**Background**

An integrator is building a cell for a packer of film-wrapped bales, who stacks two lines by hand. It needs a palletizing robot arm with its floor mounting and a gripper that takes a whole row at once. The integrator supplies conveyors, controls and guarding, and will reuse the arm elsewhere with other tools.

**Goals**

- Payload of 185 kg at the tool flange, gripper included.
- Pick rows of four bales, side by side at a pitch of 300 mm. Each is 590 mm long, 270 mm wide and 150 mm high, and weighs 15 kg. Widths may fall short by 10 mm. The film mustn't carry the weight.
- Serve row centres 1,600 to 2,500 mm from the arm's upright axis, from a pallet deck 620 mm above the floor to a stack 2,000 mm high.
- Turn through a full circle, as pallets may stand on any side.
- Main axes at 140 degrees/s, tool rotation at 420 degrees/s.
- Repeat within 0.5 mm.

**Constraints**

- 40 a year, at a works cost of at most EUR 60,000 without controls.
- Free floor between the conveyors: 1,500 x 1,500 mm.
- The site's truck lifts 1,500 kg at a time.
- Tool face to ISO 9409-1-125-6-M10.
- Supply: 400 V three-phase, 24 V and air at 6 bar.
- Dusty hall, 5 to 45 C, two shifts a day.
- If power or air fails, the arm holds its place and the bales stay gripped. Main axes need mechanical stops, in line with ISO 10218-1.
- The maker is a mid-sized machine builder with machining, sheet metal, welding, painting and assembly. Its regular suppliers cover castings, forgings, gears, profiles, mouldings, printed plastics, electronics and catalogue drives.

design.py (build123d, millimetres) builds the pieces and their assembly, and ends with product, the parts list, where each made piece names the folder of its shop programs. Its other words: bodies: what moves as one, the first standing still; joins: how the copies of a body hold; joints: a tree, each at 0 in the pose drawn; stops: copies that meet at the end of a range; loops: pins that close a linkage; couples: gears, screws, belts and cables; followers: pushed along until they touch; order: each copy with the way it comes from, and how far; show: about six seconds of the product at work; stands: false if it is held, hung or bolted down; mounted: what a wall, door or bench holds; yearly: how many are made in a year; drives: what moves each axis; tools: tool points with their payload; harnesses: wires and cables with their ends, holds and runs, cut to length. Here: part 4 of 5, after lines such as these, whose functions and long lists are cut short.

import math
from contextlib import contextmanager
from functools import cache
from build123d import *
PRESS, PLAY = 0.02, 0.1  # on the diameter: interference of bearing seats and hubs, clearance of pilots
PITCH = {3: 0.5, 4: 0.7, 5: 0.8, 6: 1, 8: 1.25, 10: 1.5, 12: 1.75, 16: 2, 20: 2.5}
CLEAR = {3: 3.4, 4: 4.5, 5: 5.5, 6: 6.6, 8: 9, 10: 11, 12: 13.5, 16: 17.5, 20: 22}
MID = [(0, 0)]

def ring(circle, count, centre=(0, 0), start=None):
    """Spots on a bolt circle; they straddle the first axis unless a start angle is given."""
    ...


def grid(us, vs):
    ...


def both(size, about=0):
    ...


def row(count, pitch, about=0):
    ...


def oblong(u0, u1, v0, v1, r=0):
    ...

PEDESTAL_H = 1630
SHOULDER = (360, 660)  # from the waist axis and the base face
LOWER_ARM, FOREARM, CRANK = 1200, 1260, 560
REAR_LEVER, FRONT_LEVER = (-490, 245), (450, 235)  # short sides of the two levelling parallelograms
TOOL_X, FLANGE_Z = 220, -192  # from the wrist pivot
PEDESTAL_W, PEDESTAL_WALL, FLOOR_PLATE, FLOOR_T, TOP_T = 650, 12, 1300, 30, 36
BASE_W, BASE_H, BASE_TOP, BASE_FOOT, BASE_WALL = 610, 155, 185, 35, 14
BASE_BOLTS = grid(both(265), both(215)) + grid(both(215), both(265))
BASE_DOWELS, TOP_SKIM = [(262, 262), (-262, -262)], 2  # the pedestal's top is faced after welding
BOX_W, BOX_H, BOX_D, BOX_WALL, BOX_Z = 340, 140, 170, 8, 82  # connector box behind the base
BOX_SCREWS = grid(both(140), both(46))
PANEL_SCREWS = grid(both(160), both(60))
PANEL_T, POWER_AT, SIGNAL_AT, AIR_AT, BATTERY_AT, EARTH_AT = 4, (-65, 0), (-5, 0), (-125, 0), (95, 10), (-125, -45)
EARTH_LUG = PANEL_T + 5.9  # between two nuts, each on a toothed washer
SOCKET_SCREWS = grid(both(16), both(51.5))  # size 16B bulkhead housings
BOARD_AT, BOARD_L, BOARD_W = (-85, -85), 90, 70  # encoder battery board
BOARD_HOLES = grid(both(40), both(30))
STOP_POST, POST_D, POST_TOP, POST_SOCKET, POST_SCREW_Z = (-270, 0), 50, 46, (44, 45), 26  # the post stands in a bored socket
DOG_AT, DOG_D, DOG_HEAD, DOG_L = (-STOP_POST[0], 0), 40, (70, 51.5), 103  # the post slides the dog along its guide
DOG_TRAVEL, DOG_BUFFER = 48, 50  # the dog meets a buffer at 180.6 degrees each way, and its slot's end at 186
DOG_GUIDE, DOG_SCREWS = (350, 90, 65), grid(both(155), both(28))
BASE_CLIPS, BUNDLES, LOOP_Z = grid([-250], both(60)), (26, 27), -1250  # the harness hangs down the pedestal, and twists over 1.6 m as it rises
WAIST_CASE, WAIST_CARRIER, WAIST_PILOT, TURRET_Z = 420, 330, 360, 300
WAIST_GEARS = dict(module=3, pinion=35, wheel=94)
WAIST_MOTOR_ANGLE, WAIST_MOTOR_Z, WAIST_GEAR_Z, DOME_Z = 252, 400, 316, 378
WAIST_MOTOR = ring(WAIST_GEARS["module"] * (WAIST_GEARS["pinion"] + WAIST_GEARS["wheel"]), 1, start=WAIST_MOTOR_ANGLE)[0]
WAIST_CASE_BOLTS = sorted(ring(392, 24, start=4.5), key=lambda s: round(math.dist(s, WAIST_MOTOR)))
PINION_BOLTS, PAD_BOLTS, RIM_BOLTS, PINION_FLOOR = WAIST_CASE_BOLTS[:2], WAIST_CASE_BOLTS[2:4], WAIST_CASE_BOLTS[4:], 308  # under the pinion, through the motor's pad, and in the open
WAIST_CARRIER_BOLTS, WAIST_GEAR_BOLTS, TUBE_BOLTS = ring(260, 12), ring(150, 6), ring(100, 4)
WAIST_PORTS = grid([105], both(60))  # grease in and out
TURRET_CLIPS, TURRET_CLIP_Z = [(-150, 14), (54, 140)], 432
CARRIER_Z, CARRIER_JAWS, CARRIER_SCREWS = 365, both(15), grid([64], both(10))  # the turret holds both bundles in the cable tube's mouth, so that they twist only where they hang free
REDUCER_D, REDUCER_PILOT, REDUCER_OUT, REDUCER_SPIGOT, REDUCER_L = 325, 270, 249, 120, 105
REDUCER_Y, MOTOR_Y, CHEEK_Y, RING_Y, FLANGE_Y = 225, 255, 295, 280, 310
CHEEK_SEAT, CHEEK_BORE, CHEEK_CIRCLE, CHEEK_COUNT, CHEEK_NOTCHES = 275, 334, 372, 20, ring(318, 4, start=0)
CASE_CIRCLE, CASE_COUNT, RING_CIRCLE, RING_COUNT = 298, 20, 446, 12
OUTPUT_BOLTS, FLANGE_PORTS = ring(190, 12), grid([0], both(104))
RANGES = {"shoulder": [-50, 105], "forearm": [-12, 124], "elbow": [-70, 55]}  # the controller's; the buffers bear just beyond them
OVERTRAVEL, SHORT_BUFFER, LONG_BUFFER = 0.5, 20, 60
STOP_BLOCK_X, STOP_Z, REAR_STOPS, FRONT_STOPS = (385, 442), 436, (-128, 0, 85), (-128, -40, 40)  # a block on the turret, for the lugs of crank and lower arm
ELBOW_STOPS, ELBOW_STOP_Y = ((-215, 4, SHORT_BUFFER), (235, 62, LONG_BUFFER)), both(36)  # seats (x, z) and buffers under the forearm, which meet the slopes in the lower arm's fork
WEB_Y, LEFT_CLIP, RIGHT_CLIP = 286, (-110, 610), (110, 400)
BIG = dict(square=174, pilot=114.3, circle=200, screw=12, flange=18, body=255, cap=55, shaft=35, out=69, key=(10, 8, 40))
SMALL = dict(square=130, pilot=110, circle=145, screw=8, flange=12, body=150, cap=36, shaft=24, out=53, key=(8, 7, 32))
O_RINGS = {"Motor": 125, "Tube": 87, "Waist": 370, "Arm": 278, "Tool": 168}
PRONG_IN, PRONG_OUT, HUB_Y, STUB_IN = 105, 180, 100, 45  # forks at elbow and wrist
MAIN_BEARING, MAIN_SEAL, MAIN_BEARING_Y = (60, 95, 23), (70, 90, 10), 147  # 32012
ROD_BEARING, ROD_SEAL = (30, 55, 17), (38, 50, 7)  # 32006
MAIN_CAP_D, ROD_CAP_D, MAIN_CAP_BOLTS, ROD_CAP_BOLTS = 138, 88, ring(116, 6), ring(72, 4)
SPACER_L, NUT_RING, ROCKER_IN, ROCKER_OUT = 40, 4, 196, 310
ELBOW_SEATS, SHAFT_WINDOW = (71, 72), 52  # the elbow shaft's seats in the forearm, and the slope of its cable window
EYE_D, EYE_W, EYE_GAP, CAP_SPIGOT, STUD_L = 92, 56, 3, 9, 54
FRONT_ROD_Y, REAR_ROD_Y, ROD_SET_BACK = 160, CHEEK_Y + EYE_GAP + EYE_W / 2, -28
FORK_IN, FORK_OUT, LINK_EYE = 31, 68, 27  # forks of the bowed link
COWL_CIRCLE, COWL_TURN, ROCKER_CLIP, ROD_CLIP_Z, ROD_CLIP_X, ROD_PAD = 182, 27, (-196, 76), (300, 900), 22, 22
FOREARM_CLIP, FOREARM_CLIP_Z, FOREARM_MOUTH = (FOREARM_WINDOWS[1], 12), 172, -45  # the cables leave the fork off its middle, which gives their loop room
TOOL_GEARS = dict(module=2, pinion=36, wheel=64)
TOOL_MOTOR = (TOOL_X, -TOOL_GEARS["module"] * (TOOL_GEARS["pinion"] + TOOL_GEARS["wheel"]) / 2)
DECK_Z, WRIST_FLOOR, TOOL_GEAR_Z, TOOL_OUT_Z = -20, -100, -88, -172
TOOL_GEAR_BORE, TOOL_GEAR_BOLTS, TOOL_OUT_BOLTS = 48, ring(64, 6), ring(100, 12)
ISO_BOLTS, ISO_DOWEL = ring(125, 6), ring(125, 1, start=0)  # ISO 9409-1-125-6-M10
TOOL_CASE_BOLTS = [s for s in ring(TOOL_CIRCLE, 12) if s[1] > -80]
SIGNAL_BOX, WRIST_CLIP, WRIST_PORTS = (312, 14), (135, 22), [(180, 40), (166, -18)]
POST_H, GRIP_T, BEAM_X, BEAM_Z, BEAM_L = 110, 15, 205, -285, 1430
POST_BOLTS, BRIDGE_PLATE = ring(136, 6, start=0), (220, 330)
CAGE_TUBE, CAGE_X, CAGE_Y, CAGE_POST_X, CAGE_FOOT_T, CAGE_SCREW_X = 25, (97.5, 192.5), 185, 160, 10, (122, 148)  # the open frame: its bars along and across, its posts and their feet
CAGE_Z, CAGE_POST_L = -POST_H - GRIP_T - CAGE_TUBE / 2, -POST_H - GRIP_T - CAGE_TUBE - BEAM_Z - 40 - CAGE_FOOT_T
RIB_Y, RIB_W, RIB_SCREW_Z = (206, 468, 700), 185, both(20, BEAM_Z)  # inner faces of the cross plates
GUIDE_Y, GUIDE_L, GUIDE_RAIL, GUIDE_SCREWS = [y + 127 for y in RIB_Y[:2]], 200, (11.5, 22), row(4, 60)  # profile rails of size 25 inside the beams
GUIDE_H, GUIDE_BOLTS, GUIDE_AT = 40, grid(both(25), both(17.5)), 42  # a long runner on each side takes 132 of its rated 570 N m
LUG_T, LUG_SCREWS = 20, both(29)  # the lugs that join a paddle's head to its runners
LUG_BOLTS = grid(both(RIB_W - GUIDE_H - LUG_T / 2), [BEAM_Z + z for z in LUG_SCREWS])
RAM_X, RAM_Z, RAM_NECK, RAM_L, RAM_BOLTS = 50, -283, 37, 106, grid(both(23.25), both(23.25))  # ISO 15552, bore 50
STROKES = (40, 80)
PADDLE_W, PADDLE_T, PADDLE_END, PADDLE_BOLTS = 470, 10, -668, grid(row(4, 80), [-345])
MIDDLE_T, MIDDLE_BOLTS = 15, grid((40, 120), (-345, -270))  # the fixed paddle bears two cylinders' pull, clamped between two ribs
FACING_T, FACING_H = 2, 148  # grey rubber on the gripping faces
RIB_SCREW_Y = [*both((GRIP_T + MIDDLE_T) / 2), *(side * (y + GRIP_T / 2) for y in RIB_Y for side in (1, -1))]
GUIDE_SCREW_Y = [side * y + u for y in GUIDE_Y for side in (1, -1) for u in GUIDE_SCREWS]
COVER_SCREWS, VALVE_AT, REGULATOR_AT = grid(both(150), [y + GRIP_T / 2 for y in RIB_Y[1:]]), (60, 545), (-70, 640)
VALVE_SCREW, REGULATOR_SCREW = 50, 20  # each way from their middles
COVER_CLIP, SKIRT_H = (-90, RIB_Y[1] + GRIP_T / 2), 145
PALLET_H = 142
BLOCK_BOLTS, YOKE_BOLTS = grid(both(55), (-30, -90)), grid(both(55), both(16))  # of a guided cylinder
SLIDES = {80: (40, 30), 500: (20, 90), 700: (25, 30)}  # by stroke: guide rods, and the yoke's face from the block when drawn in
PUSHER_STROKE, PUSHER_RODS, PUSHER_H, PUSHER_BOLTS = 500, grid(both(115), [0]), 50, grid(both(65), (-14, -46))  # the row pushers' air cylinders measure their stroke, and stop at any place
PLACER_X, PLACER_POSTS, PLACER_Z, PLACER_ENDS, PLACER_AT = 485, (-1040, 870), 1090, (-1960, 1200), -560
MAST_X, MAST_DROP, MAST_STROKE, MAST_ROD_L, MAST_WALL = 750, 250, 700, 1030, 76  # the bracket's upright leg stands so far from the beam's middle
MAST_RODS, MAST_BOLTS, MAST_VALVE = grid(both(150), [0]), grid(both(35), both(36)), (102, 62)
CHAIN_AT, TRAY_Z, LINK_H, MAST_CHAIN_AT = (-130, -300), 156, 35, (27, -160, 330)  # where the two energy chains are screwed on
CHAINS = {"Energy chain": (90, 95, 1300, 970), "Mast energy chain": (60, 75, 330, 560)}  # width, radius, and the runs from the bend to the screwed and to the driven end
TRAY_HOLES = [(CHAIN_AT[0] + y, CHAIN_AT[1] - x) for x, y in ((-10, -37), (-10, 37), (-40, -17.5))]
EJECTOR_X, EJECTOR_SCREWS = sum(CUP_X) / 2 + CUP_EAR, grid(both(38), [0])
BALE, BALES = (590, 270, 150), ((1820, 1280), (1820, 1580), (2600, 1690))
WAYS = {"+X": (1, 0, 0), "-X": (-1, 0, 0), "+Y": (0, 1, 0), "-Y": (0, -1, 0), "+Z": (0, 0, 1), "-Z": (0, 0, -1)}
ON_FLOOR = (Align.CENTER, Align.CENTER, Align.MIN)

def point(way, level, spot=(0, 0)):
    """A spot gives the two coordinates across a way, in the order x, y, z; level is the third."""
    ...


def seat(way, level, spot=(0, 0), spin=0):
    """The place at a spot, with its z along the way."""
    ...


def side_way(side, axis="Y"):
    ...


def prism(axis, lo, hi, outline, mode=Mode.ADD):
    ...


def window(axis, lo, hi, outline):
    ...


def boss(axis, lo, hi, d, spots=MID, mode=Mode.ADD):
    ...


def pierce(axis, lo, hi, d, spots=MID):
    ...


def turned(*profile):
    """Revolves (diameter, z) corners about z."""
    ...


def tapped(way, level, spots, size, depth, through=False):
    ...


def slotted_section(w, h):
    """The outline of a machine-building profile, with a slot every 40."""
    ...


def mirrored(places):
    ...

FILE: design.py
def make_pusher_block():
    """A cross head with two guide bushes, and the slim barrel, whose tail holds the valve."""
    tail = -PUSHER_STROKE - 130
    with BuildPart() as block:
        prism("Z", -60, 0, oblong(*both(150), *both(PUSHER_H / 2), 4))
        boss("Z", tail + 50, -60, 46)
        prism("Z", tail, tail + 50, oblong(*both(27), *both(25), 6))
        pierce("Z", -60, 0, SLIDES[PUSHER_STROKE][0] + PLAY, PUSHER_RODS)
        pierce("Z", -90, 0, 16 + PLAY)
        pierce("Z", tail + 20, -90, 40 + PLAY)
        pierce("Y", *both(PUSHER_H / 2), CLEAR[8], PUSHER_BOLTS)
    return block.part


def make_pusher_yoke():
    """With its piston, and a stop collar on each guide rod."""
    guide, neck = SLIDES[PUSHER_STROKE]
    end = -PUSHER_STROKE - neck - 62
    with BuildPart() as yoke:
        prism("Z", -20, 0, oblong(*both(135), *both(24), 6))
        boss("Z", end, -20, guide, PUSHER_RODS)
        boss("Z", end - 18, end, 38, PUSHER_RODS)
        boss("Z", end - 28, -20, 16)
        boss("Z", end - 48, end - 28, 40)
        tapped("+Z", 0, YOKE_BOLTS, 10, 20, through=True)
    return yoke.part


def make_mast_block():
    """A cross head with two guide bushes, the barrel, and the valve on its front."""
    with BuildPart() as block:
        prism("Z", -120, 0, oblong(*both(MAST_RODS[1][0] + 25), *both(40), 6))
        prism("Z", -MAST_STROKE - 130, -120, oblong(*both(37), *both(37), 12))
        prism("Z", -120, -30, oblong(*both(32, MAST_VALVE[0]), 40, MAST_VALVE[1] + 20, 4))
        pierce("Z", -120, 0, SLIDES[MAST_STROKE][0] + PLAY, MAST_RODS)
        pierce("Z", -90, 0, 20 + PLAY)
        pierce("Z", -MAST_STROKE - 110, -90, 63 + PLAY)
        pierce("Y", -40, 40, CLEAR[10], BLOCK_BOLTS)
    return block.part


def make_mast_yoke():
    """A bow ties the tops of its guide rods, and passes behind the barrel."""
    (guide, neck), x = SLIDES[MAST_STROKE], MAST_RODS[1][0]
    bow = [(x + 22, 22, 20), (x - 22, 22, 10), (x - 60, -48, 40), (60 - x, -48, 40), (22 - x, 22, 10), (-x - 22, 22, 20), (-x - 22, -20, 30), (50 - x, -82, 70), (x - 50, -82, 70), (x + 22, -20, 30)]
    with BuildPart() as yoke:
        prism("Z", -20, 0, oblong(*both(x + 22), *both(48), 20))
        boss("Z", -MAST_ROD_L, -20, guide, MAST_RODS)
        prism("Z", -MAST_ROD_L - 15, -MAST_ROD_L, bow)
        boss("Z", -MAST_STROKE - neck - 90, -20, 20)
        boss("Z", *both(10, -MAST_STROKE - neck - 100), 63)
        tapped("+Z", 0, MAST_BOLTS, 10, 20, through=True)
    return yoke.part


def make_placer_axis():
    with BuildPart() as axis:
        prism("Y", *PLACER_ENDS, [(u, v + 80) for u, v in slotted_section(120, 160)])
        for y in PLACER_ENDS:
            prism("Y", *both(60, y), oblong(*both(62), -2, 162, 15))
        boss("X", -300, -62, 110, [(PLACER_ENDS[1], 80)])
        pierce("X", 52, 60, 14, grid(row(16, 190, sum(PLACER_ENDS) / 2), [40]))  # its own sunk screws
        for y in PLACER_POSTS:
            prism("Z", 0, 22, oblong(*both(58), *both(100, y)))
            tapped("-Z", 0, grid(both(35), both(80, y)), 10, 20, through=True)
        prism("Y", PLACER_ENDS[0] - 60, 0, oblong(-190, -55, TRAY_Z - 6, TRAY_Z))
        tapped("+Z", TRAY_Z, TRAY_HOLES, 6, 6, through=True)
    return axis.part


def make_placer_carriage():
    with BuildPart() as carriage:
        prism("Y", *both(130), [(-58, 160.1), (-43.9, 160.1), (-43.9, 155.9), (-48, 155.9), (-43.9, 148.5), (-36.1, 148.5), (-36.1, 160.1), (36.1, 160.1), (36.1, 148.5),
                                (43.9, 148.5), (48, 155.9), (43.9, 155.9), (43.9, 160.1), (58, 160.1), (58, 190), (-58, 190)])
        tapped("+Z", 190, grid(both(30), both(80)), 10, 20, through=True)
    return carriage.part


def chain_holes(name, bundle=0):
    """The two screws of its fixed end, and the screw of the clamp behind them."""
    return [*grid([-10], both(CHAINS[name][0] / 2 - 8)), (-40, -bundle / 2 - 9)]


def make_energy_chain(name):
    """Drawn in one piece as it lies, without its snap-on outer bars and the screws of its driven end"""
    wide, r, bend, driven = CHAINS[name]

    def band(lo, hi):
        top, nose = 2 * r + LINK_H, bend + r + LINK_H / 2
        return [corner for d, way in ((lo, 1), (hi, -1)) for corner in [(0, d), (nose - d, d, top / 2 - d), (nose - d, top - d, top / 2 - d), (bend - driven, top - d)][::way]]

    with BuildPart() as chain:
        prism("Y", *both(wide / 2), band(0, LINK_H))
        window("Y", *both(wide / 2 - 5), band(-1, LINK_H - 4))
        for x in range(25, bend - 20, 50):
            window("Z", 0, 2 * r + LINK_H, oblong(x, x + 28, *both(wide / 2 - 9)))
        for x, y in chain_holes(name)[:2]:
            prism("Z", 0, 4, oblong(*both(10, x), *both(8, y)))
            pierce("Z", 0, 4, CLEAR[6], [(x, y)])
    return chain.part


def make_suction_cup():
    with BuildPart() as cup:
        turned((4, 16), (10, 16), (10, 0), (16, 0), (16, -100), (46, -108), (32, -116), (55, -130), (51, -130), (4, -118))
    return cup.part


def make_ejector():
    with BuildPart() as ejector:
        prism("Z", 0, 4, oblong(*both(44), *both(13), 3))
        prism("Z", 4, 26, oblong(*both(32), *both(13), 3))
        pierce("Z", 0, 4, CLEAR[3], EJECTOR_SCREWS)
    return ejector.part


def make_light_curtain():
    with BuildPart() as curtain:
        prism("Z", 0, 4, oblong(-242, 582, *both(18), 3))
        prism("Z", 4, 38, oblong(-218, 558, *both(18), 3))
        pierce("Z", 0, 4, CLEAR[4], grid((-230, 570), [0]))
    return curtain.part


def make_range_finder():
    with BuildPart() as sensor:
        prism("Z", 0, 160, oblong(*both(80), *both(75), 8))
        boss("Y", 75, 82, 70, [(0, 90)])
        tapped("-Z", 0, grid(both(50), [0]), 8, 18, through=True)
    return sensor.part


def make_pallet(along, across):
    with BuildPart() as pallet:
        for y in row(3, across / 2 - 60):
            prism("Z", 0, 22, oblong(*both(along / 2), *both(60, y)))
        for x, y in grid(row(3, along / 2 - 70), row(3, across / 2 - 60)):
            prism("Z", 22, 98, oblong(*both(70, x), *both(60, y)))
        for x in row(3, along / 2 - 70):
            prism("Z", 98, 120, oblong(*both(70, x), *both(across / 2)))
        for y in row(8, (across - 2 * (across // 18)) / 7):
            prism("Z", 120, PALLET_H, oblong(*both(along / 2), *both(across // 18, y)))
    return pallet.part


def make_bale():
    with BuildPart() as bale:
        Box(*BALE, align=ON_FLOOR)
        fillet(bale.edges(), 8)
    return bale.part


# ======== the build: every copy with its place, body, joins and step
PIECES, PLACES, BODIES, JOINS, ORDER, MOUNTED = {}, {}, {"frame": []}, [], [], []
JOINTS, COUPLES, FOLLOWERS, STOPS, DRIVES, HARNESSES = [], [], [], [], [], []
BENCH = [ORDER]
UP, DOWN, HOME, TURNED_ROUND = (0, 0, 1), (0, 0, -1), Location(), Rot(0, 0, 180)
ALONG_Y, UPRIGHT = Rot(0, 0, 90), Rot(0, -90, 0)  # for pieces sawn along x
YELLOW, DARK, GREY, BLUE = "#e0a414 paint", "#414143 paint", "#8e8b87 paint", "#1f3f94 plastic"
IRON, CAST_AL, STEEL, ALLOY, STAINLESS, AL = "ductile iron", "aluminium A356", "mild steel S235", "alloy steel 42CrMo4", "stainless steel 304", "aluminium 6061-T6"


def made(material, finish, *names, **more):
    for name in names:
        PIECES[name] = {"folder": name.lower().replace(" ", "_"), "material": material, "finish": finish, **more}


def bought(name, sold_as, grams, finish="steel", material="steel", **more):
    PIECES[name] = {"bought": sold_as, "grams": grams, "finish": finish, "material": material, **more}


def threads(way, level, spots, size, depth, male=False, pitch=None):
    return [{"male": male, "d": size, "pitch": pitch or PITCH[size], "from": point(way, level, s), "to": point(way, level, s) - Vector(WAYS[way]) * depth} for s in spots]


def spot_of(place, *local):
    return (place * Pos(*local)).position


def way_of(place, local=UP):
    return spot_of(place, *local) - place.position


def place_copies(piece, places, body="frame"):
    names = []
    for place in places if isinstance(places, list) else [places]:
        PLACES.setdefault(piece, []).append(place)
        names.append(f"{piece}-{len(PLACES[piece])}")
    BODIES.setdefault(body, []).extend(names)
    return names


def step(names, way, travel):
    BENCH[-1].append({"put": names, "from": [round(c, 6) for c in WAYS.get(way, way)] if isinstance(way, str) else [round(c, 6) for c in way], "travel": travel})


def put(piece, places, body="frame", way=None, travel=100, **joins):
    """Fits copies, which come along their own z unless a way is given; press="Base-1" joins them. Gives the last one's name."""
    names = place_copies(piece, places, body)
    step(names, way_of(PLACES[piece][-1]) if way is None else way, travel)
    for how, others in joins.items():
        JOINS.extend([name, other, how] for name in names for other in ([others] if isinstance(others, str) else others))
    return names[-1]


def comes_by(*moves):
    """Gives the last step a way of several moves, from its place outward."""
    BENCH[-1][-1] = {"put": BENCH[-1][-1]["put"], "path": list(moves)}


def put_unit(parts, way, travel=100):
    """Fits the parts (piece, place, body) of one bought unit together."""
    names = [place_copies(*part)[0] for part in parts]
    step(names, way, travel)
    return names


def screws(size, length, frame, way, level, spots, body="frame", past=2):
    """Class 12.9, set with threadlocker."""
    name = f"Screw M{size}x{length}"
    PIECES[name] = {"bought": f"ISO4762 M{size}x{length}"}
    return put(name, [frame * seat(way, level, s) for s in spots], body, travel=length + past)


@contextmanager
def aside(name, way=UP, travel=300, path=None):
    """What is fitted within is built on the bench, and goes in as one."""
    BENCH.append([])
    yield
    steps = BENCH.pop()
    BENCH[-1].append({"group": name, "steps": steps})
    if path:
        BENCH[-1].append({"put": ["@" + name], "path": path})
    else:
        step(["@" + name], way, travel)


def joint(name, on, moves, at, axis, span=None, kind="hinge", **more):
    JOINTS.append({"name": name, "type": kind, "on": on, "moves": moves, "at": at.position, "axis": axis, **({"range": span} if span else {}), **more})


def drive(name, by, rated, peak, speed, brake=False):
    DRIVES.append({"joint": name, "by": by, "rated": rated, "peak": peak, "speed": speed, "brake": brake})


made(IRON, YELLOW, "Base", "Turret", "Cheek flange", "Motor flange", "Lower arm", "Crank", "Bowed link", "Rear rod", "Front rod")
made(CAST_AL, YELLOW, "Connector box", "Forearm", "Rocker", "Wrist housing")
made(ALLOY, "steel", "Pivot stub", "Rocker spacer", "Nut ring", "Rod stud", "Link pin", "Link spacer")
made(ALLOY, "steel", "Rocker shaft", threads=threads("+Z", ROCKER_OUT + 1, MID, 60, 12, True, 2))
made("steel C45", "blackened steel", "Keeper", "Bearing keeper", "Cable tube", "Tool tube", "Tool flange")
made("steel C45", YELLOW, "Dog guide")
made(ALLOY, YELLOW, "Stop post")
made(ALLOY, "blackened steel", "Stop dog")
made("case-hardening steel 16MnCr5", "steel", "Waist pinion", "Waist gear", "Tool pinion", "Tool gear")
made(AL, YELLOW, "Elbow cap", "Wrist cap", "Ring cover", "Rocker cover", "Rod cap")
made(STAINLESS, "stainless steel", "Main shim", "Rod shim")
made("PA12", YELLOW, "Cable cowl")
made("PA12", "black plastic", "Harness carrier")
made(STEEL, YELLOW, "Connector panel")
made("FR4", "green plastic", "Battery board")
made(STEEL, DARK, "Floor plate", "Pedestal wall", "Pedestal top")
made(AL, "aluminium", "Gripper post", "Bridge plate", "Cage rail", "Cage stringer", "Cage cross bar", "Cage post", "Cage foot", "Bridge rib", "Outer rib", "End rib", "Middle rib", "Paddle head", "Runner lug", "Paddle", "Middle paddle")
made("aluminium 6063-T6", "aluminium", "Gripper beam")
made("aluminium 5052-H32", "aluminium", "Gripper cover")
made("rubber NBR", "grey rubber", "Paddle facing")

for label, m, sold_as, grams in (("Main", BIG, "AC servo motor 400 V, 40 N m at 16 A up to 1300 rpm, 5.5 kW from there to 4000 rpm, 115 N m peak, with 90 V spring brake and absolute encoder", (19500, 7000, 3800, 700)),
                                 ("Tool", SMALL, "AC servo motor 400 V, 10 N m at 6 A up to 2400 rpm, 2.5 kW from there to 4000 rpm, 32 N m peak, with 90 V spring brake and absolute encoder", (6200, 2300, 1300, 400))):
    for part, mass in zip(("stator", "rotor", "brake", "encoder"), grams):
        bought(f"{label} motor {part}", sold_as, mass, YELLOW if part in ("stator", "encoder") else "steel")
    PIECES[f"{label} motor rotor"]["threads"] = threads("-Z", -m["out"], MID, 10, 24)
ARM_RATIOS, WAIST_RATIO, TOOL_RATIO = {"shoulder": 171, "forearm": 171}, 48, 32
for label in ("Shoulder", "Forearm"):
    sold_as = f"two-stage cycloidal reducer, size 500, {ARM_RATIOS[label.lower()]}:1, 4900 N m, with main bearings and output seal"
    bought(f"{label} reducer case", sold_as, 20000, "blackened steel", threads=threads("-Z", 0, ring(CASE_CIRCLE, CASE_COUNT), 12, 28))
    bought(f"{label} reducer carrier", sold_as, 35800, threads=threads("+Z", REDUCER_L, OUTPUT_BOLTS, 16, 34))
    bought(f"{label} reducer input", sold_as, 1200)
sold_as = f"hollow cycloidal reducer, size 320, {WAIST_RATIO}:1, 3140 N m, with main bearings and output seal"
bought("Waist reducer case", sold_as, 32000, YELLOW, threads=threads("+Z", TURRET_Z, WAIST_CASE_BOLTS, 12, 28))
bought("Waist reducer carrier", sold_as, 52000, threads=threads("-Z", 180, TUBE_BOLTS, 6, 16))
bought("Waist reducer input", sold_as, 4500, threads=threads("+Z", WAIST_GEAR_Z, WAIST_GEAR_BOLTS, 8, 16))
sold_as = f"hollow cycloidal reducer, size 50, {TOOL_RATIO}:1, 490 N m, with main bearings and output seal"
bought("Tool reducer case", sold_as, 6200, YELLOW)
bought("Tool reducer carrier", sold_as, 7800, threads=threads("-Z", TOOL_OUT_Z, TOOL_OUT_BOLTS, 8, 22))
bought("Tool reducer input", sold_as, 600, threads=threads("+Z", TOOL_GEAR_Z, TOOL_GEAR_BOLTS, 6, 13))
for name, grams in (("Main bearing cup", 200), ("Main bearing cone", 390)):
    bought(name, "tapered roller bearing 32012 X, bore 60, outside 95", grams, "ground steel", "bearing steel 100Cr6")
for name, grams in (("Rod bearing cup", 60), ("Rod bearing cone", 110)):
    bought(name, "tapered roller bearing 32006 X, bore 30, outside 55", grams, "ground steel", "bearing steel 100Cr6")
for name in ("Gear bearing inner ring", "Gear bearing outer ring"):
    bought(name, "deep groove ball bearing 61820", 155, "ground steel", "bearing steel 100Cr6")
for name, size, grams in (("Main seal", "70 x 90 x 10", 35), ("Narrow seal", "70 x 90 x 7", 27), ("Rod seal", "38 x 50 x 7", 10),
                          ("Tube seal", "80 x 100 x 10", 40), ("Rocker seal", "55 x 90 x 10", 55)):
    bought(name, f"rotary shaft seal {size}, type A, nbr", grams, "black rubber", "rubber NBR")
for name, d in O_RINGS.items():
    bought(f"{name} O-ring", f"O-ring {d - 3} x 3, NBR", round(d / 38), "black rubber", "rubber NBR")
bought("Shaft nut", "self-locking bearing nut M60x2", 170, threads=threads("+Z", 11, MID, 60, 11, pitch=2))
for d, high, grams in ((40, SHORT_BUFFER, 60), (40, LONG_BUFFER, 100), (DOG_BUFFER, DOG_BUFFER, 160)):
    bought(f"Buffer {high}", f"polyurethane stop buffer {d} x {high}, 90 Shore A, with stud M10", grams, "black rubber", "TPU", threads=threads("+Z", 0, MID, 10, 20, True))
bought("Grease nipple", "grease nipple M10", 7, "zinc steel", threads=threads("+Z", 0, MID, 10, 10, True))
bought("Grease plug", "screw plug M10 with sealing ring", 8, "zinc steel", threads=threads("+Z", 0, MID, 10, 10, True))
bought("Bulkhead socket", "heavy-duty modular bulkhead socket, size 16B, up to 32 crimp contacts, 690 V, 40 A on the motor phases", 190, "grey paint", "aluminium")
bought("Air bulkhead", "push-in bulkhead union for 10 mm hose, M20x1", 45, "nickel", "brass", threads=threads("+Z", 0, MID, 19.8, 22, True, 1))
bought("Bulkhead nut", "hex lock nut M20x1", 6, "nickel", "brass", threads=threads("+Z", 4, MID, 19.8, 4, pitch=1))
bought("Battery box", "battery box with four D cells, 6 V, with leads", 720, YELLOW, "ABS")
sold_as = "rotary feed-through for one air line and 14 circuits of 24 V 2 A (slip ring), with terminal box"
bought("Signal box", sold_as, 850, YELLOW, "aluminium")
bought("Feed-through rotor", sold_as, 160)
bought("Board standoff", "hexagon standoff M3x14, female", 2, "brass", "brass", threads=threads("+Z", 14, MID, 3, 14))
bought("Clip standoff", "hexagon standoff M6x80, male and female", 90, "zinc steel", threads=threads("+Z", 80, MID, 6, 14) + threads("+Z", 0, MID, 6, 10, True))
PIECES["Flange dowel"], PIECES["Base dowel"], PIECES["Nut M6"] = {"bought": "ISO2338 10x30"}, {"bought": "ISO2338 12x35"}, {"bought": "ISO4032 M6"}
bought("Low screw M12", "low-head cap screw DIN 7984 M12x30, class 10.9", 32, "blackened steel", threads=threads("+Z", 0, MID, 12, 30, True))
PIECES["Earth stud"], PIECES["Earth nut"] = {"bought": "ISO4762 M6x20"}, {"bought": "ISO4032 M6"}
PIECES["Washer M6"], PIECES["Washer M12"] = {"bought": "ISO7089 M6"}, {"bought": "ISO7089 M12"}
bought("Toothed washer", "toothed lock washer DIN 6798 A 6.4", 0.4, "zinc steel")
bought("Tube bush", "push-in cable bush for a bore of 70, with a bell mouth", 25, "black plastic", "PA6")
bought("Rod nut", "nylon-insert lock nut M16x1.5", 34, "zinc steel", threads=threads("+Z", 16, MID, 16, 16, pitch=1.5))
bought("Paddle runner", "long ball runner block for a profile rail of size 25, 49 kN and 570 N m static", 690, threads=threads("+Z", GUIDE_H, GUIDE_BOLTS, 6, 9))
bought("Beam washer", "large washer M8, 8.4 x 24 x 2", 6, "zinc steel")
bought("Paddle track", f"linear guide profile rail, size 25 x {GUIDE_L}, tapped M6 from below", 660, "ground steel", threads=threads("-Z", 0, grid(GUIDE_SCREWS, [0]), 6, 12))
bought("Valve terminal", "valve terminal, four 5/2 solenoid valves 24 V 1 W, spring return to grip, with eight inputs", 1100, "black plastic", "aluminium", threads=threads("-Z", 0, grid(both(VALVE_SCREW), [0]), 5, 16))
bought("Regulator", "air pressure regulator G1/4 with non-return valve, locked at 5 bar", 450, "black plastic", "aluminium", threads=threads("-Z", 0, grid(both(REGULATOR_SCREW), [0]), 5, 16))

BASE = Pos(0, 0, PEDESTAL_H)
J2 = BASE * Pos(point("Y", 0, SHOULDER))
ELBOW = J2 * Pos(0, 0, LOWER_ARM)
WRIST = ELBOW * Pos(FOREARM, 0, 0)
TOOL_AXIS = WRIST * Pos(TOOL_X, 0, 0)
GRIPPER = TOOL_AXIS * Pos(0, 0, FLANGE_Z)
BOX = BASE * Pos(-BASE_W / 2 - 2, 0, BOX_Z)
PANEL = BOX * Plane((-BOX_D, 0, 0), x_dir=(0, -1, 0), z_dir=(-1, 0, 0)).location
COWL = ELBOW * seat("+Y", ROCKER_OUT, spin=COWL_TURN)
TAIL, REAR, FRONT = Pos(-CRANK, 0, 0), Pos(point("Y", 0, REAR_LEVER)), Pos(point("Y", 0, FRONT_LEVER))
MOTOR_AT = {"waist": BASE * seat("+Z", WAIST_MOTOR_Z, WAIST_MOTOR, WAIST_MOTOR_ANGLE - 90), "shoulder": J2 * seat("+Y", MOTOR_Y, spin=180),
            "forearm": J2 * seat("-Y", -MOTOR_Y, spin=180), "tool": WRIST * seat("+Z", DECK_Z, TOOL_MOTOR, 180)}
MOTORS, RAMS, HOLDS = {}, {}, {}


def fit_o_ring(name, face, body, way=None):
    put(f"{name} O-ring", face * Pos(0, 0, -1.15), body, way)


def fit_grease_ports(places, body):
    """The plug comes out while grease goes in, so that no seal is blown."""
    for piece, place in zip(("Grease nipple", "Grease plug"), places):
        put(piece, place, body)


def fit_motor(axis, label, m, body, gear=None, gear_z=0, gear_turn=0):
    place, rotor = MOTOR_AT[axis], axis + " rotor"
    shaft = place * Rot(0, 0, gear_turn)
    parts = [(f"{label} motor stator", place, body), (f"{label} motor rotor", shaft, rotor),
             (f"{label} motor brake", place * Pos(0, 0, 0.76 * m["body"]), body), (f"{label} motor encoder", place * Pos(0, 0, m["body"]), body)]
    fit_o_ring("Motor", place, body)
    if gear:
        with aside(axis + " motor", way_of(place), 120):
            MOTORS[axis] = put_unit(parts, UP)
            put(gear, shaft * Pos(0, 0, gear_z), rotor, DOWN)
            put("Keeper", shaft * seat("-Z", gear_z + 14), rotor)
            screws(10, 25, shaft, "-Z", gear_z + 9, MID, rotor)
    else:
        MOTORS[axis] = put_unit(parts, way_of(place), 150)
    screws(m["screw"], 35 if m is BIG else 25, place, "+Z", m["flange"], ring(m["circle"], 4), body)
    joint(rotor, body, rotor, place, way_of(place))


def build_pedestal():
    with aside("pedestal"):
        floor = put("Floor plate", HOME)
        walls = []
        for turn in (0, 90, 180, 270):
            place = Rot(0, 0, turn) * seat("-Y", PEDESTAL_WALL - PEDESTAL_W / 2, (PEDESTAL_WALL / 2, FLOOR_T))
            walls.append(put("Pedestal wall", place, way=UP, weld=[floor, *walls[-1:], *walls[:turn == 270]]))
        put("Pedestal top", Pos(0, 0, PEDESTAL_H + TOP_SKIM - TOP_T), weld=walls)
    put("Base dowel", [BASE * Pos(*s, -20) for s in BASE_DOWELS], press="Pedestal top-1")
    MOUNTED.append(floor)


def fit_stop_dog(pad):
    high, deep = DOG_GUIDE[2], DOG_HEAD[1] + 0.5
    with aside("dog guide", DOWN, 100):
        put("Dog guide", pad * Pos(0, 0, -high / 2), "turret")
        for side in (1, -1):
            end = pad * seat(side_way(-side, "X"), side * (DOG_TRAVEL + DOG_HEAD[0] / 2 + DOG_BUFFER), (0, -deep / 2))
            STOPS.append({"joint": "stop dog", "at": side * DOG_TRAVEL, "between": ["Stop dog-1", put(f"Buffer {DOG_BUFFER}", end, "turret")]})
            comes_by(way_of(end) * 25, (0, 0, 100))
        dog = put("Stop dog", pad * Pos(0, 0, -deep), "stop dog", travel=120)
    screws(16, 70, pad, "-Z", 17 - high, DOG_SCREWS, "turret")
    joint("stop dog", "turret", "stop dog", pad * Pos(0, 0, -deep), WAYS["+Y"], list(both(DOG_TRAVEL)), "slide")
    FOLLOWERS.append({"joint": "stop dog", "between": [dog, "Stop post-1"], "pushed": True})


def build_waist():
    with aside("base"):
        put("Base", BASE)
        with aside("waist reducer"):
            put_unit([("Waist reducer carrier", BASE, "frame"), ("Waist reducer case", BASE, "turret"), ("Waist reducer input", BASE * Rot(0, 0, WAIST_MOTOR_ANGLE), "waist gear")], UP)
            fit_o_ring("Tube", BASE * seat("-Z", 180), "frame")
            put("Cable tube", BASE, way=DOWN, travel=220)
            screws(6, 20, BASE, "-Z", 172, TUBE_BOLTS)
        screws(16, 120, BASE, "+Z", 280, WAIST_CARRIER_BOLTS)
        for name, bundle, spot, spin in zip(("base right", "base left"), BUNDLES, BASE_CLIPS, (180, 0)):
            fit_clip(name, bundle, BASE * seat("-Z", 104, spot, spin), wall=BASE_H - 104)
    screws(20, 65, BASE, "+Z", BASE_FOOT, BASE_BOLTS)
    put("Stop post", BASE * seat("+Z", BASE_TOP, STOP_POST))
    screws(12, 90, BASE, "+Z", BASE_TOP + POST_SCREW_Z, [STOP_POST])
    wheel = BASE * seat("+Z", WAIST_GEAR_Z, spin=WAIST_MOTOR_ANGLE)
    put("Waist gear", wheel, "waist gear")
    screws(8, 30, wheel, "+Z", 17, WAIST_GEAR_BOLTS, "waist gear")
    inner, _ = put_unit([("Gear bearing inner ring", wheel * Pos(0, 0, 29), "waist gear"), ("Gear bearing outer ring", wheel * Pos(0, 0, 29), "turret")], UP)
    JOINS.append([inner, "Waist gear-1", "press"])
    fit_o_ring("Waist", BASE * seat("+Z", TURRET_Z), "turret")
    with aside("turret", UP, 100):
        turret = put("Turret", BASE, "turret")
        fit_stop_dog(BASE * seat("+Z", TURRET_Z, DOG_AT, 90))
    screws(12, 50, BASE, "+Z", 328, RIM_BOLTS, "turret")
    screws(12, 110, BASE, "+Z", WAIST_MOTOR_Z - 13, PAD_BOLTS, "turret")
    put("Low screw M12", [BASE * Pos(*s, PINION_FLOOR) for s in PINION_BOLTS], "turret")
    put("Tube seal", BASE * seat("-Z", DOME_Z), "turret", UP, press=turret)
    put("Tube bush", BASE * Pos(0, 0, DOME_Z + 2), press="Cable tube-1")
    carrier = put("Harness carrier", BASE, "turret", travel=200)
    screws(6, 20, BASE, "+Z", DOME_Z + 10, CARRIER_SCREWS, "turret")
    for side, y in zip(("right", "left"), CARRIER_JAWS):
        HOLDS[f"tube {side}"] = {"by": carrier, "at": spot_of(BASE, 0, y, CARRIER_Z), "along": UP}
    fit_grease_ports([BASE * seat("+Z", DOME_Z, s) for s in WAIST_PORTS], "turret")
    for way, x, ys in zip(("-X", "+X"), STOP_BLOCK_X, (REAR_STOPS, FRONT_STOPS)):
        put(f"Buffer {SHORT_BUFFER}", [BASE * seat(way, x, (y, STOP_Z)) for y in ys], "turret", travel=40)
    fit_motor("waist", "Main", BIG, "turret", "Waist pinion", WAIST_GEAR_Z - WAIST_MOTOR_Z, 90)
    joint("waist", "frame", "turret", BASE, UP, [-180, 180])
    joint("waist gear", "turret", "waist gear", BASE, UP)
    COUPLES.append({"follows": "waist gear", "drive": "waist", "ratio": WAIST_RATIO, "between": ["Waist reducer input-1", "Waist reducer carrier-1"], "unit": True})
    COUPLES.append({"follows": "waist rotor", "drive": "waist gear", "ratio": -WAIST_GEARS["wheel"] / WAIST_GEARS["pinion"], "between": ["Waist pinion-1", "Waist gear-1"]})
    drive("waist", MOTORS["waist"][:2], 3140, 7840, 140, True)

def build_connector_box():
    floor, spots = -BOX_H / 2 + BOX_WALL, [(BOARD_AT[0] + u, BOARD_AT[1] + v) for u, v in BOARD_HOLES]
    with aside("connector box", "-X"):
        put("Connector box", BOX)
        with aside("battery board", path=[[0, 0, 30], [-200, 0, 0]]):
            put("Board standoff", [BOX * seat("+Z", floor, s) for s in spots])
            put("Battery board", BOX * seat("+Z", floor + 14, BOARD_AT))
            screws(3, 6, BOX, "+Z", floor + 15.6, spots)
        screws(3, 20, BOX, "-Z", floor - 12, spots)
    screws(8, 25, BOX, "-X", -10, BOX_SCREWS)


def build_cable_way():
    """The clips from turret to wrist; then, with the harness in them, the cowl and the connector panel."""
    for name, bundle, spot, spin in zip(("turret right", "turret left"), BUNDLES, TURRET_CLIPS, (180, 90)):
        fit_clip(name, bundle, BASE * seat("+Z", TURRET_CLIP_Z, spot, spin), "turret")
    fit_clip("right web", 21, BASE * seat("-Y", -WEB_Y, RIGHT_CLIP, 90), "turret")
    fit_clip("post", 19, BASE * seat("+Y", WEB_Y, LEFT_CLIP, 90), "turret")
    for name, z in zip(("rod foot", "rod head"), ROD_CLIP_Z):
        fit_clip(name, 19, J2 * REAR * seat("+Y", REAR_ROD_Y + ROD_PAD, (ROD_CLIP_X, z), 90), "rear rod")
    fit_clip("rocker", 19, ELBOW * seat("+Y", 284, ROCKER_CLIP, COWL_TURN + 180), "rocker")
    fit_clip("forearm", 19, ELBOW * seat("-Z", FOREARM_CLIP_Z, FOREARM_CLIP), "forearm")
    put("Clip standoff", WRIST * seat("+Z", DECK_Z, WRIST_CLIP), "wrist")
    fit_clip("wrist", 19, WRIST * seat("+Z", DECK_Z + 80, WRIST_CLIP), "wrist")
    put("Cable cowl", COWL, "rocker")
    put("Washer M6", [COWL * Pos(*s, 5) for s in ring(COWL_CIRCLE, 3, start=0)], "rocker", travel=20)
    screws(6, 16, COWL, "+Z", 6.6, ring(COWL_CIRCLE, 3, start=0), "rocker")
    with aside("connector panel", "-X"):
        put("Connector panel", PANEL)
        for u, v in (POWER_AT, SIGNAL_AT):
            put("Bulkhead socket", PANEL * Pos(u, v, PANEL_T))
            screws(4, 8, PANEL * Pos(u, v), "+Z", PANEL_T + 4, SOCKET_SCREWS)
        put("Earth stud", PANEL * seat("-Z", 0, EARTH_AT))
        for level in (PANEL_T, EARTH_LUG + 1):
            put("Toothed washer", PANEL * Pos(*EARTH_AT, level), travel=30)
            put("Earth nut", PANEL * Pos(*EARTH_AT, level + 0.7))
        put("Air bulkhead", PANEL * Pos(*AIR_AT, PANEL_T))
        put("Bulkhead nut", PANEL * seat("-Z", 0, AIR_AT))
        put("Battery box", PANEL * Pos(*BATTERY_AT, PANEL_T))
        screws(4, 8, PANEL, "+Z", PANEL_T + 4, grid(both(52, BATTERY_AT[0]), BATTERY_AT[1:]))
    screws(6, 16, PANEL, "+Z", PANEL_T, PANEL_SCREWS)


def arm_reducer(axis, side, link):
    place = J2 * seat(side_way(-side), side * REDUCER_Y, spin=180)
    _, carrier, gear = put_unit([(f"{axis.capitalize()} reducer {part}", place, body) for part, body in (("case", "turret"), ("carrier", link), ("input", axis + " rotor"))], "+Y", 150)
    COUPLES.append({"follows": axis + " rotor", "drive": axis, "ratio": side * ARM_RATIOS[axis], "between": [gear, carrier], "unit": True})


def build_shoulder():
    with aside("forearm reducer", "-Y"):
        put("Motor flange", J2, "turret")
        fit_o_ring("Arm", J2 * seat("-Y", -REDUCER_Y), "turret", "+Y")
        arm_reducer("forearm", -1, "crank")
        screws(12, 80, J2, "-Y", 28 - FLANGE_Y, ring(CASE_CIRCLE, CASE_COUNT), "turret")
    screws(16, 40, J2, "-Y", 16 - FLANGE_Y, ring(RING_CIRCLE, RING_COUNT), "turret")
    put("Crank", J2, "crank")
    comes_by((0, 60, 0), (0, 0, 600))
    screws(16, 50, J2, "+Y", -100, OUTPUT_BOLTS, "crank")
    comes_by((0, 120, 0), (0, 0, 500))
    with aside("lower arm", path=[[0, -10, 0], [0, 0, 600]]):
        put("Lower arm", J2, "lower arm")
        arm_reducer("shoulder", 1, "lower arm")
        fit_o_ring("Arm", J2 * seat("+Y", REDUCER_Y), "turret")
        screws(16, 60, J2, "-Y", 90, OUTPUT_BOLTS, "lower arm")
    put("Cheek flange", J2 * Rot(0, 0, 180), "turret", "+Y")
    screws(12, 35, J2, "+Y", CHEEK_Y - 7, ring(CHEEK_CIRCLE, CHEEK_COUNT), "turret")
    screws(12, 80, J2, "+Y", CHEEK_Y - 13, ring(CASE_CIRCLE, CASE_COUNT), "turret")
    for axis in ARM_RATIOS:
        fit_grease_ports([MOTOR_AT[axis] * Pos(*s) for s in FLANGE_PORTS], "turret")
        fit_motor(axis, "Main", BIG, "turret")
        drive(axis, MOTORS[axis][:2], 4900, 12250, 140, True)  # the reducer's ratings, of which the first is a mean over the cycle; at a standstill the motor holds 6800
    # The controller also keeps the angle at the elbow between 35 and 160 degrees, which sets the reach of 3000; each range is given whole
    joint("shoulder", "turret", "lower arm", J2, WAYS["+Y"], RANGES["shoulder"], after={"forearm": 25})
    joint("forearm", "turret", "crank", J2, WAYS["+Y"], RANGES["forearm"], after={"shoulder": 58})


def main_bearing(out, shaft, shaft_body, housing, housing_body, level=MAIN_BEARING_Y):
    place = out * Pos(0, 0, level)
    cone, cup = put_unit([("Main bearing cone", place, shaft_body), ("Main bearing cup", place, housing_body)], (0, math.copysign(1, place.position.Y), 0), 180)
    JOINS.extend([[cone, shaft, "press"], [cup, housing, "press"]])


def main_pivot(out, shaft, shaft_body, fork, fork_body, cap):
    """Seal, bearing and cap in one prong of a fork."""
    put("Main seal", out * Pos(0, 0, MAIN_BEARING_Y - 16), fork_body, travel=200, press=fork)
    main_bearing(out, shaft, shaft_body, fork, fork_body)
    put("Main shim", out * Pos(0, 0, PRONG_OUT), fork_body, travel=160)
    cover = put(cap, out * Pos(0, 0, PRONG_OUT), fork_body, travel=160)
    screws(6, 16, out, "+Z", PRONG_OUT + 6, MAIN_CAP_BOLTS, fork_body)
    return cover


def rod_bearing(place, way, pin, pin_body, eye, eye_body):
    cone, cup = put_unit([("Rod bearing cone", place, pin_body), ("Rod bearing cup", place, eye_body)], way, 60)
    JOINS.extend([[cone, pin, "press"], [cup, eye, "press"]])


def rod_cap(place, body):
    put("Rod shim", place, body, travel=20)
    put("Rod cap", place, body, travel=20)
    screws(5, 16, place, "+Z", 5, ROD_CAP_BOLTS, body)


def fit_stud(out, lever, lever_body):
    """Gives the end of a rod that runs on it: place, stud, and the lever's body."""
    stud = put("Rod stud", out, lever_body, press=lever)
    put("Keeper", out * seat("-Z", -STUD_L - 1), lever_body, travel=50)
    screws(10, 25, out, "-Z", -STUD_L - 6, MID, lever_body)
    return out, stud, lever_body


def pin_rod(piece, place, body, *ends):
    """Each eye runs on a stud in its lever, on a pair of taper roller bearings. They are pressed into the eyes on the bench, and the rod then onto its studs."""
    with aside(body, way_of(ends[0][0]), 100):
        eye = put(piece, place, body)
        for out, stud, lever_body in ends:
            put("Rod seal", out * Pos(0, 0, 6), body, press=eye)
            for way in ("-Z", "+Z"):
                rod_bearing(out * seat(way, 33), way_of(out), stud, lever_body, eye, body)


def close_eye(end, body):
    out, _, lever_body = end
    put("Bearing keeper", out * Pos(0, 0, 50), lever_body, travel=30)
    screws(10, 20, out, "+Z", 54, MID, lever_body)
    rod_cap(out * Pos(0, 0, EYE_GAP + EYE_W), body)


def build_linkage():
    with aside("forearm"):
        forearm = put("Forearm", ELBOW, "forearm")
        for x, z, high in ELBOW_STOPS:
            put(f"Buffer {high}", [ELBOW * seat("-Z", z, (x, y)) for y in ELBOW_STOP_Y], "forearm", travel=40)
    shaft = put("Rocker shaft", ELBOW * seat("+Y", 0, spin=-SHAFT_WINDOW), "forearm", travel=380, press=forearm)
    main_pivot(ELBOW * seat("-Y", 0), shaft, "forearm", "Lower arm-1", "lower arm", "Elbow cap")
    cover = main_pivot(ELBOW * seat("+Y", 0), shaft, "forearm", "Lower arm-1", "lower arm", "Ring cover")

    link = put("Bowed link", J2 * TAIL, "bowed link", "-X", 200)
    for at, fork, body in ((J2 * TAIL, "Crank-1", "crank"), (ELBOW * TAIL, forearm, "forearm")):
        pin = put("Link pin", at * seat("+Y", 0), "bowed link", travel=130, press=link)
        for out in (at * seat("+Y", 0), at * seat("-Y", 0)):
            put("Link spacer", out, "bowed link", travel=45)
            put("Rod seal", out * Pos(0, 0, FORK_IN + 0.5), body, travel=45, press=fork)
            rod_bearing(out * Pos(0, 0, FORK_OUT - CAP_SPIGOT - ROD_BEARING[2]), way_of(out), pin, "bowed link", fork, body)
            rod_cap(out * Pos(0, 0, FORK_OUT), body)
            comes_by(way_of(out) * 20, (-400, 0, 0))

    with aside("wrist", "+X"):
        build_wrist()
    for out in (WRIST * seat("+Y", 0), WRIST * seat("-Y", 0)):
        main_pivot(out, put("Pivot stub", out, "wrist", travel=140, press="Wrist housing-1"), "wrist", forearm, "forearm", "Wrist cap")

    out, wide, reach = ELBOW * seat("+Y", 0), MAIN_BEARING[2], EYE_W / 2 + EYE_GAP
    at_wrist = fit_stud(WRIST * FRONT * seat("+Y", FRONT_ROD_Y - reach), "Wrist housing-1", "wrist")
    put("Rocker spacer", out * Pos(0, 0, MAIN_BEARING_Y + wide), "forearm", travel=160)
    put("Main seal", out * seat("-Z", PRONG_OUT + 12), "lower arm", "+Y", 160, press=cover)
    with aside("rocker", "+Y"):
        rocker = put("Rocker", ELBOW, "rocker")
        put("Narrow seal", out * Pos(0, 0, ROCKER_IN), "rocker", "-Y", press=rocker)
        at_rocker = fit_stud(ELBOW * FRONT * seat("-Y", FRONT_ROD_Y + reach), rocker, "rocker")
        pin_rod("Front rod", ELBOW * FRONT * Pos(0, FRONT_ROD_Y, 0) * Rot(0, 90, 0), "front rod", at_rocker, at_wrist)
        close_eye(at_rocker, "front rod")
    close_eye(at_wrist, "front rod")
    middle = MAIN_BEARING_Y + 2 * wide + SPACER_L
    main_bearing(out * seat("-Z", middle), shaft, "forearm", rocker, "rocker", 0)
    put("Rocker spacer", out * Pos(0, 0, middle), "forearm")
    main_bearing(out, shaft, "forearm", rocker, "rocker", middle + SPACER_L)
    put("Nut ring", out * Pos(0, 0, ROCKER_OUT - 10 - NUT_RING), "forearm")
    put("Shaft nut", out * Pos(0, 0, ROCKER_OUT - 10), "forearm")
    put("Main shim", out * Pos(0, 0, ROCKER_OUT), "rocker")
    cover = put("Rocker cover", out * Pos(0, 0, ROCKER_OUT), "rocker")
    screws(6, 16, out, "+Z", ROCKER_OUT + 6, MAIN_CAP_BOLTS, "rocker")
    put("Rocker seal", out * seat("-Z", ROCKER_OUT + 12), "rocker", "+Y", press=cover)
    ends = fit_stud(J2 * REAR * seat("+Y", CHEEK_Y), "Turret-1", "turret"), fit_stud(ELBOW * REAR * seat("+Y", CHEEK_Y), rocker, "rocker")
    pin_rod("Rear rod", J2 * REAR * Pos(0, REAR_ROD_Y, 0), "rear rod", *ends)
    for end in ends:
        close_eye(end, "rear rod")
    for name, on, moves, at in (("elbow", "lower arm", "forearm", ELBOW), ("crank pin", "crank", "bowed link", J2 * TAIL), ("rocker pivot", "forearm", "rocker", ELBOW),
                                ("rear rod pin", "turret", "rear rod", J2 * REAR), ("front rod pin", "rocker", "front rod", ELBOW * FRONT), ("wrist pivot", "forearm", "wrist", WRIST)):
        joint(name, on, moves, at, WAYS["+Y"])


def build_wrist():
    housing = put("Wrist housing", WRIST, "wrist")
    wheel = TOOL_AXIS * Rot(0, 0, 180 / TOOL_GEARS["wheel"])
    with aside("tool reducer", DOWN):
        _, carrier, gear = put_unit([("Tool reducer case", TOOL_AXIS, "wrist"), ("Tool reducer carrier", TOOL_AXIS, "hand"), ("Tool reducer input", wheel, "tool gear")], UP)
        fit_o_ring("Tool", TOOL_AXIS * seat("+Z", WRIST_FLOOR), "wrist")
        put("Tool tube", TOOL_AXIS, "hand", press=carrier)
        put("Tool gear", wheel * Pos(0, 0, TOOL_GEAR_Z), "tool gear")
        screws(6, 20, wheel, "+Z", TOOL_GEAR_Z + 10, TOOL_GEAR_BOLTS, "tool gear")
    screws(8, 60, TOOL_AXIS, "-Z", -144, TOOL_CASE_BOLTS, "wrist")
    put("Rod seal", TOOL_AXIS * seat("-Z", DECK_Z), "wrist", UP, press=housing)
    fit_grease_ports([WRIST * seat("+Z", DECK_Z, s) for s in WRIST_PORTS], "wrist")
    fit_motor("tool", "Tool", SMALL, "wrist", "Tool pinion", TOOL_GEAR_Z - DECK_Z)
    flange = put("Tool flange", GRIPPER, "hand", DOWN)
    screws(8, 30, GRIPPER, "-Z", 9, TOOL_OUT_BOLTS, "hand")
    put("Flange dowel", GRIPPER * seat("-Z", 17, ISO_DOWEL[0]), "hand", press=flange)
    put_unit([("Signal box", WRIST * Pos(*SIGNAL_BOX, DECK_Z), "wrist"), ("Feed-through rotor", TOOL_AXIS * Pos(0, 0, DECK_Z), "hand")], UP, 30)
    screws(6, 16, WRIST, "+Z", DECK_Z + 6, grid(SIGNAL_BOX[:1], both(25, SIGNAL_BOX[1])), "wrist")
    joint("tool", "wrist", "hand", TOOL_AXIS, UP, [-360, 360])
    joint("tool gear", "wrist", "tool gear", TOOL_AXIS, UP)
    COUPLES.append({"follows": "tool gear", "drive": "tool", "ratio": TOOL_RATIO, "between": [gear, carrier], "unit": True})
    COUPLES.append({"follows": "tool rotor", "drive": "tool gear", "ratio": -TOOL_GEARS["wheel"] / TOOL_GEARS["pinion"], "between": ["Tool pinion-1", "Tool gear-1"]})
    drive("tool", MOTORS["tool"][:2], 480, 1225, 420, True)


def fit_cylinder(stroke, place, out, fixed, moving, wall):
    """Screwed by its front face to a wall; out is how far the rod stands out as drawn."""
    sold_as = f"ISO air cylinder 50 x {stroke}, 1178 N at 6 bar, with flow controls and a two-point piston sensor 24 V"
    bought(f"Cylinder barrel {stroke}", sold_as, 850 + 3 * stroke, "aluminium", "aluminium", threads=threads("+Z", 0, RAM_BOLTS, 8, 18))
    bought(f"Cylinder rod {stroke}", sold_as, 365 + 2.5 * stroke, "chrome", threads=threads("+Z", 32, MID, 16, 32, True, 1.5))
    names = put_unit([(f"Cylinder barrel {stroke}", place, fixed), (f"Cylinder rod {stroke}", place * Pos(0, 0, RAM_NECK + out), moving)], way_of(place, DOWN), out + 80)
    screws(8, 30, place, "+Z", wall, RAM_BOLTS, fixed)
    joint(moving, fixed, moving, place, way_of(place), [-out, stroke - out], "slide")
    drive(moving, names, 825, 990, 300)  # drawing in, at 5 and 6 bar
    RAMS[moving] = (names[0], place, stroke)


def fit_paddle(piece, t, face, body, two_faced=True):
    paddle = put(piece, face, body, DOWN)
    put("Paddle facing", face * Pos(0, 0, -FACING_T), body, DOWN, 200, glue=paddle)
    if two_faced:
        put("Paddle facing", face * Pos(0, 0, t), body, glue=paddle)


def fit_runners(face, body, track_at):
    """A lug on each end of a paddle's head, with its runner; the rails are slid in now, and screwed to the beams later."""
    for side in (1, -1):
        wall = face * Plane((side * RIB_W, BEAM_Z, 0), x_dir=UP, z_dir=(-side, 0, 0)).location
        runner = wall * Pos(GRIP_T + GUIDE_AT, 0, 0)
        with aside(f"{body} runner {side}", way_of(face), 150):
            put("Paddle runner", runner, body)
            put("Runner lug", wall * Pos(GRIP_T, 0, GUIDE_H), body)
            screws(6, 20, runner, "+Z", GUIDE_H + LUG_T - 7, GUIDE_BOLTS, body)
        put("Paddle track", wall * Pos(track_at, 0, 0), "hand", way_of(face), 250)
    screws(8, 30, face, "-Z", 0, LUG_BOLTS, body)


def fit_cage():
    """The open frame between the post and the beams: a welded ring of tube with two stringers, on four posts."""
    top, feet = GRIPPER * Pos(0, 0, CAGE_Z), BEAM_Z + 40
    with aside("gripper cage", DOWN):
        cross = [put("Cage cross bar", top * Pos(0, y, 0), "hand") for y in both(CAGE_Y)]
        stringers = [put("Cage stringer", top * Pos(x, 0, 0) * ALONG_Y, "hand", weld=cross) for x in both(CAGE_X[0])]
        put("Cage rail", [top * Pos(x, 0, 0) * ALONG_Y for x in both(CAGE_X[1])], "hand", weld=cross)
        put("Bridge plate", GRIPPER * Pos(0, 0, -POST_H - GRIP_T), "hand", weld=stringers)
        for bar, end in zip(cross, (-1, 1)):
            half = GRIPPER * Rot(0, 0, 90 - 90 * end) * Pos(0, 0, feet + CAGE_FOOT_T / 2)
            for side in (1, -1):
                post = put("Cage post", half * Pos(side * CAGE_POST_X, CAGE_Y, (CAGE_FOOT_T + CAGE_POST_L) / 2) * UPRIGHT, "hand", DOWN, weld=bar)
                put("Cage foot", half * Rot(0, 90 - 90 * side, 0) * Pos(0, 0, -CAGE_FOOT_T / 2), "hand", DOWN, weld=post)
    screws(10, 30, GRIPPER, "-Z", -POST_H - GRIP_T, POST_BOLTS, "hand")


def build_gripper():
    put("Gripper post", GRIPPER, "hand", DOWN)
    screws(10, 30, GRIPPER, "-Z", -15, ISO_BOLTS, "hand")
    fit_cage()
    halves = {"far": GRIPPER, "near": GRIPPER * Rot(0, 0, 180)}
    outward = Plane((0, 0, 0), x_dir=(-1, 0, 0), z_dir=(0, 1, 0)).location
    with aside("gripper", DOWN):
        fit_paddle("Middle paddle", MIDDLE_T, GRIPPER * outward * Pos(0, 0, -MIDDLE_T / 2), "hand")
        for half in halves.values():
            put("Middle rib", half * outward * Pos(0, 0, MIDDLE_T / 2), "hand")
        for end, half in halves.items():
            screws(8, 45, half * outward, "+Z", MIDDLE_T / 2 + GRIP_T, MIDDLE_BOLTS, "hand")
            for which, rib, y, track, stroke, side in zip(("inner", "outer"), ("Bridge rib", "Outer rib"), RIB_Y, GUIDE_Y, STROKES, (1, -1)):
                body, face = f"{end} {which} paddle", half * outward * Pos(0, 0, y)
                with aside(body + " cylinder", way_of(face), 700):
                    put(rib, face, "hand")
                    fit_cylinder(stroke, face * Pos(side * RAM_X, RAM_Z, 0), stroke, "hand", body, GRIP_T)
                face *= Pos(0, 0, RAM_NECK + stroke)
                with aside(body, way_of(face), 450):
                    put("Paddle head", face if side > 0 else face * Pos(0, 0, GRIP_T) * Rot(0, 180, 0), body)
                    fit_runners(face, body, track - y - RAM_NECK - stroke)
                    fit_paddle("Paddle", PADDLE_T, face * Pos(0, 0, GRIP_T), body, which == "inner")
                    screws(8, 25, face, "+Z", GRIP_T + PADDLE_T, PADDLE_BOLTS, body)
                put("Rod nut", face * Pos(side * RAM_X, RAM_Z, GRIP_T), body, travel=20)
            put("End rib", half * outward * Pos(0, 0, RIB_Y[2]), "hand")
        for side in (1, -1):
            way, spots = side_way(side, "X"), grid(RIB_SCREW_Y, RIB_SCREW_Z)
            put("Gripper beam", GRIPPER * Pos(side * BEAM_X, 0, BEAM_Z) * Rot(0, 0, 90), "hand", way)
            put("Beam washer", [GRIPPER * seat(way, side * (BEAM_X + 20), s) for s in spots], "hand")
            screws(8, 55, GRIPPER, way, side * (BEAM_X + 22), spots, "hand")
            screws(6, 50, GRIPPER, way, side * (BEAM_X + 20), grid(GUIDE_SCREW_Y, [BEAM_Z]), "hand")
        put("Gripper cover", halves["near"], "hand")
        with aside("valve cover"):
            put("Gripper cover", GRIPPER, "hand")
            for piece, at, pitch in (("Valve terminal", VALVE_AT, VALVE_SCREW), ("Regulator", REGULATOR_AT, REGULATOR_SCREW)):
                put(piece, GRIPPER * Pos(*at, BEAM_Z + 42), "hand")
                screws(5, 16, GRIPPER, "-Z", BEAM_Z + 40, grid(both(pitch, at[0]), at[1:]), "hand")
        for half in halves.values():
            screws(6, 12, half, "+Z", BEAM_Z + 42, COVER_SCREWS, "hand")
        fit_clip("gripper cover", 17, GRIPPER * seat("+Z", BEAM_Z + 42, COVER_CLIP, -90), "hand")
    screws(8, 25, GRIPPER, "+Z", BEAM_Z + 40 + CAGE_FOOT_T, grid(mirrored(CAGE_SCREW_X), both(RIB_Y[0] + GRIP_T / 2)), "hand")


def fit_clip(name, bundle, place, body="frame", wall=0):
    """With a wall, its screw comes through that from outside, into a nut."""
    bought(f"Harness clip {bundle}", f"rubber-lined steel loop clamp for a bundle of {bundle}, hole 6.6", bundle, "zinc steel")
    clip = put(f"Harness clip {bundle}", place, body, travel=30)
    screws(6, 5 * math.ceil((wall + 9) / 5) if wall else 12, place, *(("-Z", -wall) if wall else ("+Z", 2)), MID, body)
    if wall:
        put("Nut M6", place * Pos(0, 0, 2), body, travel=20)
    HOLDS[name] = {"by": clip, "at": spot_of(place, 0, bundle / 2 + 9, bundle / 2 + 3), "along": way_of(place, WAYS["+X"])}


build_pedestal()
build_waist()
build_connector_box()
build_shoulder()
build_linkage()
build_cable_way()
build_gripper()


# ======== wiring
# Rails, from the controller in its own cabinet: 400 V three-phase from one amplifier channel a motor (16 A, peak 46 A, on waist, shoulder and forearm; 6 A, peak 19 A, on the tool axis) and
# 90 V 0.6 A for each spring brake, by the power socket and the motor cables; 5 V 1.2 A for the encoders and 24 V 0.3 A for the gripper's valves, by the signal socket.
# The battery board adds 6 V, fused at 0.1 A, to each encoder cable. The cabinet's stop circuit opens the 400 V and 90 V contactors, so that all brakes close. Air: 6 bar.
# The conveyors' motors (400 V from inverters, with brake cores), encoders, and both outputs of each
# light curtain go to its safety relay. The shuttle carries a battery (48 V, 15 A with one motor running) and its own inverter; a floor pad charges it with 20 A.
# Amplifiers and inverters guard each motor against overload; both cabinets are left out
def end_at(copy, by, place, **more):
    return {"on": copy, "by": by, "at": place.position, "out": way_of(place), **more}


def hose(size, start, end):
    return {"kind": f"PU hose {size}", "d": int(size.partition("x")[0]), "from": start, "to": end}


def multicore(kind, d, start, end, nets, colours, amps, first=1):
    """A net named SCREEN is the drain wire."""
    cores = [[net, str(first + k), str(k + 1), "bare" if net == "SCREEN" else colours[k], amps[k]] for k, net in enumerate(nets)]
    return {"kind": kind, "d": d, "from": start, "to": end, "cores": cores}


COLOURS = ["white", "brown", "green", "yellow", "grey", "pink", "blue", "red", "black", "violet", "grey-pink", "red-blue", "white-green", "brown-green"]  # DIN 47100
HAND_NETS, HAND_AMPS = ["+24V", "0V IO", *(f"RO{k}" for k in range(1, 5)), *(f"RI{k}" for k in range(1, 9))], [0.3] * 2 + [0.05] * 12
